**Kick-off: 2.0 ml graduated microcentrifuge tube**

Biology and clinical labs use these tubes by the bag to hold, mix, spin and freeze small samples, then throw them away. Our customers want one from us. It is a cheap product: resin and press time decide whether we sell it.

**Volume:** 20 million a year.

**Use**
- Holds 2.0 ml below the closed cap. The user reads the contents by eye to a quarter millilitre, true within 3% of full volume.
- A spun pellet collects at one low spot.
- The closure stays with its tube and is worked several times by a gloved thumb: no more than 50 N to close, 30 N to open.
- Closed, it stays shut and dry with 1 bar inside at room temperature.
- A syringe needle can take a sample once through the closed cap.
- Users write on the tube.

**Fits**
- Rotor holes are 11.0 mm and rack holes up to 11.6 mm. The tube hangs in them from its top.
- Rim to tip is 39 to 40.6 mm, as the standard blocks and rotors expect.
- Holes in a row are 13.5 mm apart at the tightest.

**Loads and environment**
- 20,000 x g at the tip, in a fixed-angle rotor with 45° pockets and 85 mm radius, full of watery sample.
- Frozen to -80 °C. Sterilised empty at 121 °C for 20 minutes.
- Wiped outside with 70% ethanol or bleach.
- Nothing that touches the sample may shed, leach or carry nucleases.
- Empty mass no more than 1.4 g.

**Our means:** we are a lab-plastics maker with clean rooms, injection, blow-moulding and extrusion lines, a tool room, automatic assembly and printing. Outside suppliers cover rubber parts, films, machined and stamped metal, and sterilisation.

---

**What the brief comes down to**

A full tube weighs 1.2 g + 2.0 g = 3.2 g. At 20,000 x g it pulls 0.0032 × 20,000 × 9.81 = 630 N, of which 630 × cos 45° = 445 N runs along the tube. The liquid is about 28 mm deep along the pull, at a mean of some 17,000 x g: 1000 × 17,000 × 9.81 × 0.028 = 4.7 MPa. I design the bottom for 5 MPa.

The hole limits the outside, the blocks limit the length, and 2.0 ml must fit between them. Every tenth of wall is paid for in capacity.

**Decisions**

1. **One moulding, cap included.** A screw cap is a second moulding, needs assembly, takes several turns and can be lost. A loose plug can be swapped between samples. A cap on a thin folding web stays with its tube and needs no assembly.

2. **Polypropylene, medical grade, unfilled.** It folds repeatedly in a thin section, stands 121 °C, and resists ethanol and bleach. Polyethylene softens too close to 121 °C; polycarbonate will not make a folding web. A translucent blue tint leaves the liquid visible.

3. **A nearly straight barrel with a short cone.** A cone some 17 mm long would gather the pellet well but cost about 0.5 ml. The bottom slopes at only 30° from flat, so the bore closes within about 3.6 mm, blend included, and still has one low spot. The barrel has a 10.8 mm collar under the flange, 0.1 mm clear per side in a rotor hole, then tapers from 10.7 to 10.1 mm. At 39.8 mm long it holds 2.04 ml below the plug; 0.8 mm shorter, it would hold barely 2.00 ml, with nothing to spare.

4. **Wall thickness only where the pressure is.** The wall is 0.74 mm down to 22 mm deep, then grows to about 1.0 mm at the foot. Without help from the rotor, hoop stress there is 5 × 4.1 / 0.97 = 21 MPa, against a yield of about 33 MPa. Kept at 0.74 mm, it would be 29 MPa. A 1.0 mm wall all the way up would cut capacity to about 1.9 ml. The bottom is 1.1 mm thick and blends into the bore with a 2.5 mm radius. Its cone carries more than the wall: 5 × 2.8 / (1.1 × cos 60°) = 25 MPa in hoop beside the blend. Bending and creep come on top and aren't worked out yet.

5. **A flange that catches in the widest rack.** It is 13.3 mm across and 1.4 mm thick. In an 11.6 mm hole, with the tube pushed fully aside, 0.45 mm still overlaps the edge. In the rotor it bears on about 44 mm²: 445 / 44 = 10 MPa. The wall just below the mouth carries the same load: 445 / 23 mm² = 19 MPa.

6. **A bead that snaps under a ridge.** A smooth plug holds by friction alone, and a rubber ring adds a piece and a material touching the sample. Here a 9.15 mm bead passes an 8.9 mm ridge, squeezed by just under 0.25 mm. It comes to rest on a conical seat, where it stays 0.14 mm tight on diameter. That ring of contact is the seal. The seat slopes at 15°, steeper than the friction angle of about 12° (friction 0.22), so it draws the cap down.

7. **A hollow plug.** Its 0.6 mm skirt gives way to the squeeze, while the flange keeps the mouth round. A solid plug and a 1.0 mm wall throughout would each add about 0.17 g, and together break the mass limit. The 8.7 mm nose enters a mouth bevelled out to 10.1 mm, which centres it as it swings in.

8. **A raised rim as the stop.** The rim stands 0.2 mm above the flange, so the cap lands on a narrow ring and not on the whole flange. The bead's crest passes the ridge about 0.3 mm before landing.

9. **A web as long as its closed loop.** Closed, the strap spans from the flange's underside to the cap's outer face, 3.1 mm. The half circle is π × 1.375 = 4.3 mm long. At 0.35 mm thick its skin strain is 0.175 / 1.375 = 13%, which polypropylene takes with some permanent set. At the cap arm's 0.8 mm it would be 35%. The arms are 1.3 and 0.8 mm thick, leaving 1.0 mm between them when shut, and ramp down to the web without a notch.

10. **A thumb tab opposite the hinge.** It reaches 9.7 mm from the plug's axis, 3 mm past the flange, and is bevelled underneath. The thumb acts 19.2 mm from the hinge and the plug 10.5 mm: a lever of 1.8 to 1.

11. **A thin spot for the needle.** The plate is 1.0 mm thick inside the plug and 0.4 mm in the middle of a recess about 4 mm across.

12. **Marks that stand proud.** Eight levels, one each 0.25 ml, are 0.05 mm high. Odd quarters have one middle bar and half millilitres two side bars, so neighbouring levels are easy to tell apart. There are no numerals, so the user counts levels up from the tip. A matt patch about 7 × 15 mm on the back takes a pen. Both are engraved in the cavity, so no printing is needed.

**Moulding 20 million a year**

- Injection moulding. Blow moulding would leave the bore to air pressure, and the seal needs steel on both faces.
- 32 cavities at about 10 s give 11,500 tubes an hour, so a year's need takes about 1,740 hours.
- The cap is moulded flat beside the mouth, 22.3 mm between centres, plug upwards. Flange, strap and cap share one flat underside, which is the parting face.
- The hot-runner gate is at the small flat on the tip, away from the seal. Melt crosses the web on its way to the cap and aligns the polymer across the fold.
- Below its short straight collar, the barrel's outside has 0.5° of draft.
- Ridge and bead are undercuts of about 3.3% with gentle slopes. They are pushed off the steel while warm.
- Ridge, seat and bead are held to ±0.045 mm by cutting their steel last, to the first shots. At the worst limits the bead is still about 0.15 mm over the ridge and 0.05 mm tight on the seat.

**Bought parts:** none, only resin and bags.

**From press to bag**

1. Mould, cool and strip the tube.
2. Flex the hinge while warm. This toughens the web and leaves the cap standing about 57° up from flat.
3. Inspect by camera for short shots, flash and specks.
4. Sample every cavity for leaks, cap force, volume and spin strength.
5. Bag with caps open.

**Check against the brief**

| Target | Verdict |
|---|---|
| 2.0 ml below the cap | Met, 2.04 ml |
| Marks within 3% | Met as drawn, under 0.5% off; moulded tubes, and reading without numerals, to be tested |
| One low spot for the pellet | Met; in a 45° pocket it is on the outer side of the bottom's blend, about 3 mm off the axis, not at the tip |
| Closure stays with tube, several uses | Attached; repeated use to be tested |
| Close within 50 N, open within 30 N | To be tested; estimates 28 and 22 N. At the worst limits the squeeze grows from 0.24 to 0.33 mm, and opening to 22 × 0.33 / 0.24 = 30 N: no margin, so the skirt must be softer or the limits closer |
| 1 bar inside | To be tested; lift is 0.1 × 65 mm² = 6.5 N against an estimated hold of 40 N |
| One needle sample | To be tested |
| Writing | Patch provided; inks to be tested |
| 11.0 and 11.6 mm holes | Met, 10.8 mm collar |
| 39 to 40.6 mm long | Met, 39.8 mm |
| 13.5 mm spacing | Met with hinges across the row and tubes centred, 0.2 mm gap; side play lets flanges touch |
| 20,000 x g | To be tested, once the bottom's bending and the liquid's push on the cap in a 45° pocket are worked out |
| -80 °C, and 121 °C empty | To be tested; sterilise with the cap open. Frozen, 2.0 ml of water swells to about 2.18 ml, past the 2.04 ml below the plug but just within the further 0.19 ml in its hollow; test frozen full, as the trapped air is squeezed |
| Ethanol and bleach | Met by the material |
| Nothing shed, no nucleases | One material touches the sample; cleanliness to be tested |
| 1.4 g | Met: 1.3 cm³ × 0.9 g/cm³ = 1.2 g |
| Cheap | Not costed; resin and press time must be priced before release |

**Trade-offs, accepted unless marked open**

- The spin rating relies on the rotor's hole supporting the wall. This stays open until the bottom's strength is worked out. Liquids much denser than water bring the bottom close to yield.
- The cap has no lock, so the tube is not for boiling shut.
- The skirt's root may yield locally when the cap is worked. This stays open: its strain must be calculated, and the root reshaped if it yields.
- Closed, hinge loop and tab span 20.3 mm, so tubes lined up hinge to tab need more than that between holes.
- The cap has no open stop; a finger must hold it back flat.

design.py (build123d, millimetres) builds the pieces and their assembly, and ends with product, the parts list, where each made piece names the folder of its shop programs. Its other words: bodies: what moves as one, the first standing still; holds_by: the pair that keeps a setting, or hand, or load; stops: copies that meet at the end of a range; order: each copy with the way it comes from, and how far; show: about six seconds of the product at work; stands: false if it is held, hung or bolted down; tube: a soft hose that may be pinched shut; limbs: a latch, tab or flap that bends as part of its piece; yearly: how many are made in a year; spec: the ratings, loads, sizes and flows of such a product; tolerances: datums, sizes and fits that matter, by piece.

FILE: design.py
from math import acos, atan2, cos, hypot, pi, radians, sin, tan

from build123d import *


# Barrel and flange; depths count down from the rim's top face
LENGTH = 39.8  # standard tube 2: 39 to 40.6 from rim to tip
COLLAR_D, COLLAR_TO = 10.8, 2.4  # standard tube 2: goes into the 11.0 hole of a rotor or rack
BARREL_D = 10.7
DRAFT, EDGE_DRAFT = 0.5, 2
CONE, TIP_D = 30, 1.4  # the bottom's slope, and the flat at its tip
SHOULDER_ROUND, BLEND, EDGE_ROUND = 0.3, 0.6, 0.15
FLANGE_D, FLANGE_T = 13.3, 1.4  # clears its neighbours at the standard pitch of 13.5
RIM_H = 0.2  # the barrel's wall stands above the flange, and the cap lands on it

# At 20,000 x g the liquid's pressure grows to 5 MPa at the bottom, and the wall grows with it
FOOT_FROM, FOOT_DRAFT = 22, 1.5  # the bore narrows faster from this depth
FLOOR, FOOT_ROUND, WELL_R = 1.1, 2.5, 1.2  # the bottom's wall, its blend into the bore, and the round inside its tip

# Mouth: a bevel and a funnel lead to a ridge; its underside is a conical seat, which both seals and holds the plug's bead
MOUTH_D, LEAD_D, LEAD_H = 10.1, 9.2, 0.6
RIDGE_D, BORE_D = 8.9, 9.2  # the bore clears the bead, which so bears on the seat alone
SEAT_D = 9.05  # at the depth of the shut bead's crest
SEAT_SLOPE = 15  # steeper than the friction angle, so it draws the cap onto the rim

# Graduations on the front, matt writing patch on the back; angles count round from the middle of each
# Both are engraved in the cavity and stand proud on the tube, so that no steel drags over the clear wall
STEP_ML, MARKS = 0.25, 8
TICK_H, TICK_PROUD, TICK_INNER, TICK_OUTER = 0.9, 0.05, 28, 58
PATCH_TOP, PATCH_H, PATCH_PROUD, PATCH_HALF = 2.6, 14.8, 0.02, 40
MARK_EDGE = 45  # their edges' slope, and how far they stand proud

# Strap and living hinge; distances count from the tube's or the plug's axis
WEB_T = 0.35
STRAP_W, WEB_W = 3.6, 4.8  # widths
TUBE_ARM_T, CAP_ARM_T = 1.3, 0.8
RAMP_FROM, WEB_FROM, RAMP_BLEND = 7.3, 9.0, 2  # the arms blend into the web without a notch
FLARE_FROM, FLARE_TO = 8.2, 9.2
LIFT = 57  # moulded flat; once flexed, the cap springs back to about this angle

# Cap; the plug's lengths count from the face that lands on the rim
CAP_T, GROOVE_H = 1.5, 0.4
BORDER_W, GROOVE_X = 0.6, 7.2  # the groove runs inside the border and ends at each side of the tab
GROOVE_W = 0.7  # leaves the full thickness over the rim, and from plug to tab
TAB_X, TAB_W, TAB_T, TAB_ROUND, BEVEL_X = 9.7, 3.4, 0.9, 1.2, 7.7
PLUG_D, PLUG_L, NOSE_D, ROOT_ROUND = 8.9, 3.6, 8.7, 0.5
SKIRT_T, SKIRT_L, LIP_D, PLATE_T = 0.6, 2.5, 8.1, 1.0  # the skirt's wall, where its bore flares and to what, and the plate inside it
BEAD_D, BEAD_AT = 9.15, 3.2  # snaps over the ridge 0.25 tight; shut, its shoulder stays 0.14 tight on the seat: the seal
BEAD_FROM, BEAD_BLEND = 2.8, 1.5
MEMBRANE_D = 3.0  # thinned for a needle
MEMBRANE_T, MEMBRANE_EDGE = 0.4, 45  # its thickness, and the slope of its edge

TAPER, FOOT_TAPER, SLOPE = (tan(radians(angle)) for angle in (DRAFT, FOOT_DRAFT, CONE))
NECK = RIM_H + FLANGE_T
RIDGE_AT, BORE_FROM = (BEAD_AT + (d - SEAT_D) / 2 / tan(radians(SEAT_SLOPE)) for d in (RIDGE_D, BORE_D))
APEX = LENGTH + TIP_D / 2 * SLOPE
WELL = APEX - FLOOR / cos(radians(CONE))
FOLD_R = (NECK + CAP_T) / 2  # outside of the shut web's loop
WEB_L = pi * (FOLD_R - WEB_T / 2)  # a whole half circle between the shut arms
BENT = WEB_L * LIFT / 180  # its middle, which stays bent at rest
HINGE_X = WEB_FROM + (WEB_L - BENT) / 2
PIVOT = Vector(-HINGE_X, 0, FOLD_R - NECK)
CAP_FLAT = Pos(-2 * WEB_FROM - WEB_L, 0, -NECK)
CAP_RAISED = Pos(PIVOT) * Rot(0, LIFT, 0) * Pos(-HINGE_X, 0, -FOLD_R)
TUBE_PLACE = Location((0, 0, LENGTH))
SHUT = 180 - LIFT


def barrel_r(depth):
    return BARREL_D / 2 - (depth - COLLAR_TO) * TAPER


def bore_r(depth):
    return BORE_D / 2 - (min(depth, FOOT_FROM) - BORE_FROM) * TAPER - max(depth - FOOT_FROM, 0) * FOOT_TAPER


def cone_edge(wall_r, taper, apex):
    """The (r, z) at which a cone with its apex at that depth meets the wall."""
    r = wall_r(apex) / (1 - taper * SLOPE)
    return r, r * SLOPE - apex


def level(ml, layer=0.01):
    """Depth at which the tube holds so much."""
    depth, held = WELL, 0
    while held < 1000 * ml:
        depth -= layer
        held += pi * min(bore_r(depth), (WELL - depth) / SLOPE) ** 2 * layer
    return depth


def corners(sketch, *points):
    return [sketch.vertices().sort_by_distance(point)[0] for point in points]


def make_barrel():
    """Barrel, bottom and flange, about the middle of the mouth."""
    shoulder, foot, tip = cone_edge(barrel_r, TAPER, APEX), cone_edge(bore_r, FOOT_TAPER, WELL), (TIP_D / 2, -LENGTH)
    well = (WELL_R * sin(radians(CONE)), WELL_R * sin(radians(CONE)) * SLOPE - WELL)
    neck, edge = (COLLAR_D / 2, -NECK), (FLANGE_D / 2 - FLANGE_T * tan(radians(EDGE_DRAFT)), -RIM_H)
    collar = [(BARREL_D / 2, -COLLAR_TO), (COLLAR_D / 2, (COLLAR_D - BARREL_D) / 2 - COLLAR_TO), neck]
    flange = [(FLANGE_D / 2, -NECK), edge, (COLLAR_D / 2, -RIM_H), (BARREL_D / 2, 0)]
    lead, ridge, seat = (LEAD_D / 2, -LEAD_H), (RIDGE_D / 2, -RIDGE_AT), (BORE_D / 2, -BORE_FROM)
    bore = [(MOUTH_D / 2, 0), lead, ridge, seat, (bore_r(FOOT_FROM), -FOOT_FROM), foot]
    fields = [(PATCH_TOP, PATCH_H, PATCH_PROUD, 180 - PATCH_HALF, 180 + PATCH_HALF)]
    for n in range(1, MARKS + 1):
        bars = [(-TICK_INNER, TICK_INNER)] if n % 2 else [(-TICK_OUTER, -TICK_INNER), (TICK_INNER, TICK_OUTER)]
        fields += [(level(n * STEP_ML) - TICK_H / 2, TICK_H, TICK_PROUD, *bar) for bar in bars]
    with BuildPart() as barrel:
        with BuildSketch(Plane.XZ) as wall:
            with BuildLine():
                skin = Polyline((0, -LENGTH), tip, shoulder, *collar, *flange, *bore, well)
                hollow = JernArc(skin @ 1, skin % 1, WELL_R, -CONE)
                Line(hollow @ 1, skin @ 0)
            make_face()
            fillet(corners(wall, foot), FOOT_ROUND)
            fillet(corners(wall, shoulder), SHOULDER_ROUND)
            fillet(corners(wall, tip, lead, ridge, seat), BLEND)
            fillet(corners(wall, neck, edge), EDGE_ROUND)
        revolve(axis=Axis.Z)
        # Graduations and writing patch
        for top, high, proud, start, end in fields:
            with BuildSketch(Plane.XZ.rotated((0, 0, start - 90))):
                with Locations((barrel_r(top + high / 2), -top - high / 2)):
                    Trapezoid(high + 2 * proud / tan(radians(MARK_EDGE)), 2 * proud, MARK_EDGE, rotation=-90 - DRAFT)
            revolve(axis=Axis.Z, revolution_arc=end - start)
    return barrel.part


def make_arm(thick):
    """Half of the strap: it lies on z = 0, and runs along +x down to the web."""
    root = FLANGE_D / 2 - BORDER_W
    side = [(root, STRAP_W / 2), (FLARE_FROM, STRAP_W / 2), (FLARE_TO, WEB_W / 2), (HINGE_X + 1, WEB_W / 2)]
    ramp = [(WEB_FROM, WEB_T), (RAMP_FROM, thick)]
    with BuildPart() as arm:
        with BuildSketch():
            Polygon(*[(x, -y) for x, y in side], *side[::-1], align=None)
        extrude(amount=CAP_T, taper=EDGE_DRAFT)
        with BuildSketch(Plane.XZ) as profile:
            Polygon((root, 0), (HINGE_X, 0), (HINGE_X, WEB_T), *ramp, (root, thick), align=None)
            fillet(corners(profile, *ramp), RAMP_BLEND)
        extrude(amount=WEB_W, both=True, mode=Mode.INTERSECT)
    return arm.part


def make_cap():
    """Outer face on z = 0, plug up, thumb tab toward -x."""
    r, end = FLANGE_D / 2, CAP_T + PLUG_L
    turn = atan2(TAB_W / 2, -TAB_X) - acos(r / hypot(TAB_X, TAB_W / 2))
    x, y = r * cos(turn), r * sin(turn)
    tab = [(-TAB_X, TAB_W / 2), (-TAB_X, -TAB_W / 2)]
    waist, crest, nose = (PLUG_D / 2 - BEAD_FROM * TAPER, CAP_T + BEAD_FROM), (BEAD_D / 2, CAP_T + BEAD_AT), (NOSE_D / 2, end)
    flare = (waist[0] - SKIRT_T, CAP_T + SKIRT_L)
    floor = (flare[0] - (flare[1] - PLATE_T) * TAPER, PLATE_T)
    with BuildPart() as cap:
        # Plate, with a groove inside its border and a bevel under the tab
        with BuildSketch() as outline:
            with BuildLine():
                Polyline((x, y), *tab, (x, -y))
                ThreePointArc((x, -y), (r, 0), (x, y))
            make_face()
            fillet(corners(outline, *tab), TAB_ROUND)
        extrude(amount=CAP_T, taper=EDGE_DRAFT)
        with BuildSketch(Plane.XY.offset(CAP_T - GROOVE_H)) as groove:
            offset(outline.sketch, -BORDER_W)
            offset(outline.sketch, -BORDER_W - GROOVE_W, mode=Mode.SUBTRACT)
            split(bisect_by=Plane.YZ.offset(-GROOVE_X))
            fillet(groove.vertices().group_by(Axis.X)[0], GROOVE_W / 3)
        extrude(amount=GROOVE_H, taper=-EDGE_DRAFT, mode=Mode.SUBTRACT)
        fillet(cap.edges(Select.LAST).group_by(Axis.Z)[0], EDGE_ROUND)
        with BuildSketch(Plane.XZ):
            Polygon((-TAB_X, TAB_T), (-BEVEL_X, CAP_T), (-TAB_X, CAP_T), align=None)
        extrude(amount=r, both=True, mode=Mode.SUBTRACT)
        # Plug, with its bead and a rounded nose
        with BuildSketch(Plane.XZ) as plug:
            with BuildLine():
                Polyline(nose, (0, end), (0, CAP_T), (PLUG_D / 2, CAP_T), waist)
                TangentArc(crest, waist, tangent=(0, -1))
                TangentArc(crest, nose, tangent=(0, 1))
            make_face()
            fillet(corners(plug, waist), BEAD_BLEND)
        revolve(axis=Axis.Z)
        fillet(cap.edges(Select.LAST).group_by(Axis.Z)[0], ROOT_ROUND)
        # Cored out to a springy skirt that flares with the bead
        with BuildSketch(Plane.XZ) as hollow:
            Polygon((0, PLATE_T), floor, flare, (LIP_D / 2, end), (0, end), align=None)
            fillet(corners(hollow, floor, flare), BLEND)
        revolve(axis=Axis.Z, mode=Mode.SUBTRACT)
        # Membrane
        with BuildSketch(Plane.XY.offset(MEMBRANE_T)):
            Circle(MEMBRANE_D / 2)
        extrude(amount=PLATE_T - MEMBRANE_T, taper=-MEMBRANE_EDGE, mode=Mode.SUBTRACT)
        fillet(cap.edges(Select.LAST).group_by(Axis.Z)[0], BLEND)
        add(make_arm(CAP_ARM_T))
    return cap.part


def make_tube(flat=False):
    """The whole moulding with its hinge flexed, or flat as it leaves the mould."""
    with BuildPart() as tube:
        add(make_barrel())
        add(Pos(0, 0, -NECK) * Rot(0, 0, 180) * make_arm(TUBE_ARM_T))
        web = tube.faces().sort_by(Axis.X)[0]
        if flat:
            extrude(web, BENT)
        else:
            revolve(web, Axis(PIVOT, (0, 1, 0)), LIFT)
        add((CAP_FLAT if flat else CAP_RAISED) * make_cap())
    return tube.part


def on_cap(x, z):
    """Where a point of the cap stands in the product."""
    return list((TUBE_PLACE * CAP_RAISED * Pos(x, 0, z)).position)


if __name__ == "__main__":
    assembly = Compound(children=[
        TUBE_PLACE * make_tube(),  # Tube-1
    ])

THUMB = on_cap(-(BEVEL_X + TAB_X) / 2, (CAP_T + TAB_T) / 2)  # middle of the tab's bevel
SEAL_BAND = 0.045  # at the worst limits the bead is still 0.16 wider than the ridge, and 0.05 tight on the seat
SEAL_RINGS = {RIDGE_D: [0, 0, -RIDGE_AT], SEAT_D: [0, 0, -BEAD_AT], BEAD_D: list((CAP_RAISED * Pos(0, 0, CAP_T + BEAD_AT)).position)}
BY_BARREL = {"grip": "Tube-1", "at": [0, -BARREL_D / 2, LENGTH - FLANGE_D / 2], "by": [], "source": "worked"}
BY_FLANGE = {**BY_BARREL, "at": [0, -FLANGE_D / 2, LENGTH - RIM_H - FLANGE_T / 2]}
BY_CAP = {"joint": "cap", "grip": "cap", "hold": "Tube-1", "by": [["cap", "Tube-1"]], "source": "worked"}

product = {
    "name": "Graduated microcentrifuge tube, 2.0 ml",
    "yearly": 20_000_000,
    "pieces": {"Tube": {"folder": "tube", "material": "PP medical", "finish": "translucent #8fb0d8 plastic"}},  # polished and see-through, tinted blue
    "bodies": {"tube": ["Tube-1"]},
    "limbs": [{"name": "cap", "of": "Tube-1", "box": [[-3 * HINGE_X, -FLANGE_D, -2 * FLANGE_T], [-HINGE_X, FLANGE_D, 2 * HINGE_X]],
               "at": [-HINGE_X, 0, LENGTH + PIVOT.Z], "axis": [0, 1, 0], "range": [-LIFT, SHUT], "holds_by": ["cap", "Tube-1"]}],
    "stops": [{"joint": "cap", "at": SHUT, "between": ["cap", "Tube-1"]}],
    "order": [{"put": ["Tube-1"]}],
    "show": [{"move": {"cap": -LIFT}, "seconds": 1}, {"move": {"cap": SHUT}, "seconds": 2.5}, {"move": {"cap": SHUT}, "seconds": 1}, {"move": {"cap": 0}, "seconds": 1.5}],
    "stands": False,
    # Both halves of the seal are held close, by cutting the steel last to the first shots
    "tolerances": {"Tube": {"datums": [[0, -(MOUTH_D + BARREL_D) / 4, 0], [COLLAR_D / 2, 0, -(NECK + COLLAR_TO) / 2]],
                            "features": [{"at": at, "d": d, "size": [-SEAL_BAND, SEAL_BAND]} for d, at in SEAL_RINGS.items()]}},
    "spec": {
        "mates": [["Tube-1", "tube 2"]],
        # Autoclaved with the cap open; like any snap cap without a lock, it is not for boiling shut
        "wetted": ["Tube-1"], "meets": ["water", "ethanol", "bleach", "autoclave"], "range_c": [-80, 121], "rcf": 20000, "grams": 1.2,
        # The bead presses on the ridge with 115 N and on the seat with 78 N, and holds a pull of 43 N (PP at 1300 MPa, friction 0.22)
        "acts": [
            {"act": "lift", "mate": "bench", **BY_BARREL, "curve": [[0, 0.012], [LENGTH, 0.012]]},
            {"act": "tube into hole", "mate": "tube 2 hole", **BY_FLANGE, "curve": [[0, -0.012], [LENGTH - NECK, -0.012]]},
            {"act": "fold cap back to fill", "from": 0, "to": -LIFT, **BY_CAP, "at": THUMB, "by": ["cap"],
             "curve": [[0, 0], [-LIFT, 0.1]]},
            {"act": "snap cap close", "from": 0, "to": SHUT, **BY_CAP, "at": on_cap(0, 0),
             "curve": [[0, 0], [105, 0.6], [110, 3], [114, 8], [118, 22], [120.5, 28], [122, 14], [122.8, 0], [SHUT, 28]]},
            {"act": "tube from hole", "mate": "tube 2 hole", **BY_FLANGE, "curve": [[0, 0.012], [LENGTH - NECK, 0.012]]},
            {"act": "snap cap open", "from": SHUT, "to": 0, **BY_CAP, "at": THUMB,
             "curve": [[SHUT, 0], [122.5, 22], [121, 11], [116, 4], [110, 0.8], [105, -0.3], [0, 0]]},
        ],
    },
}
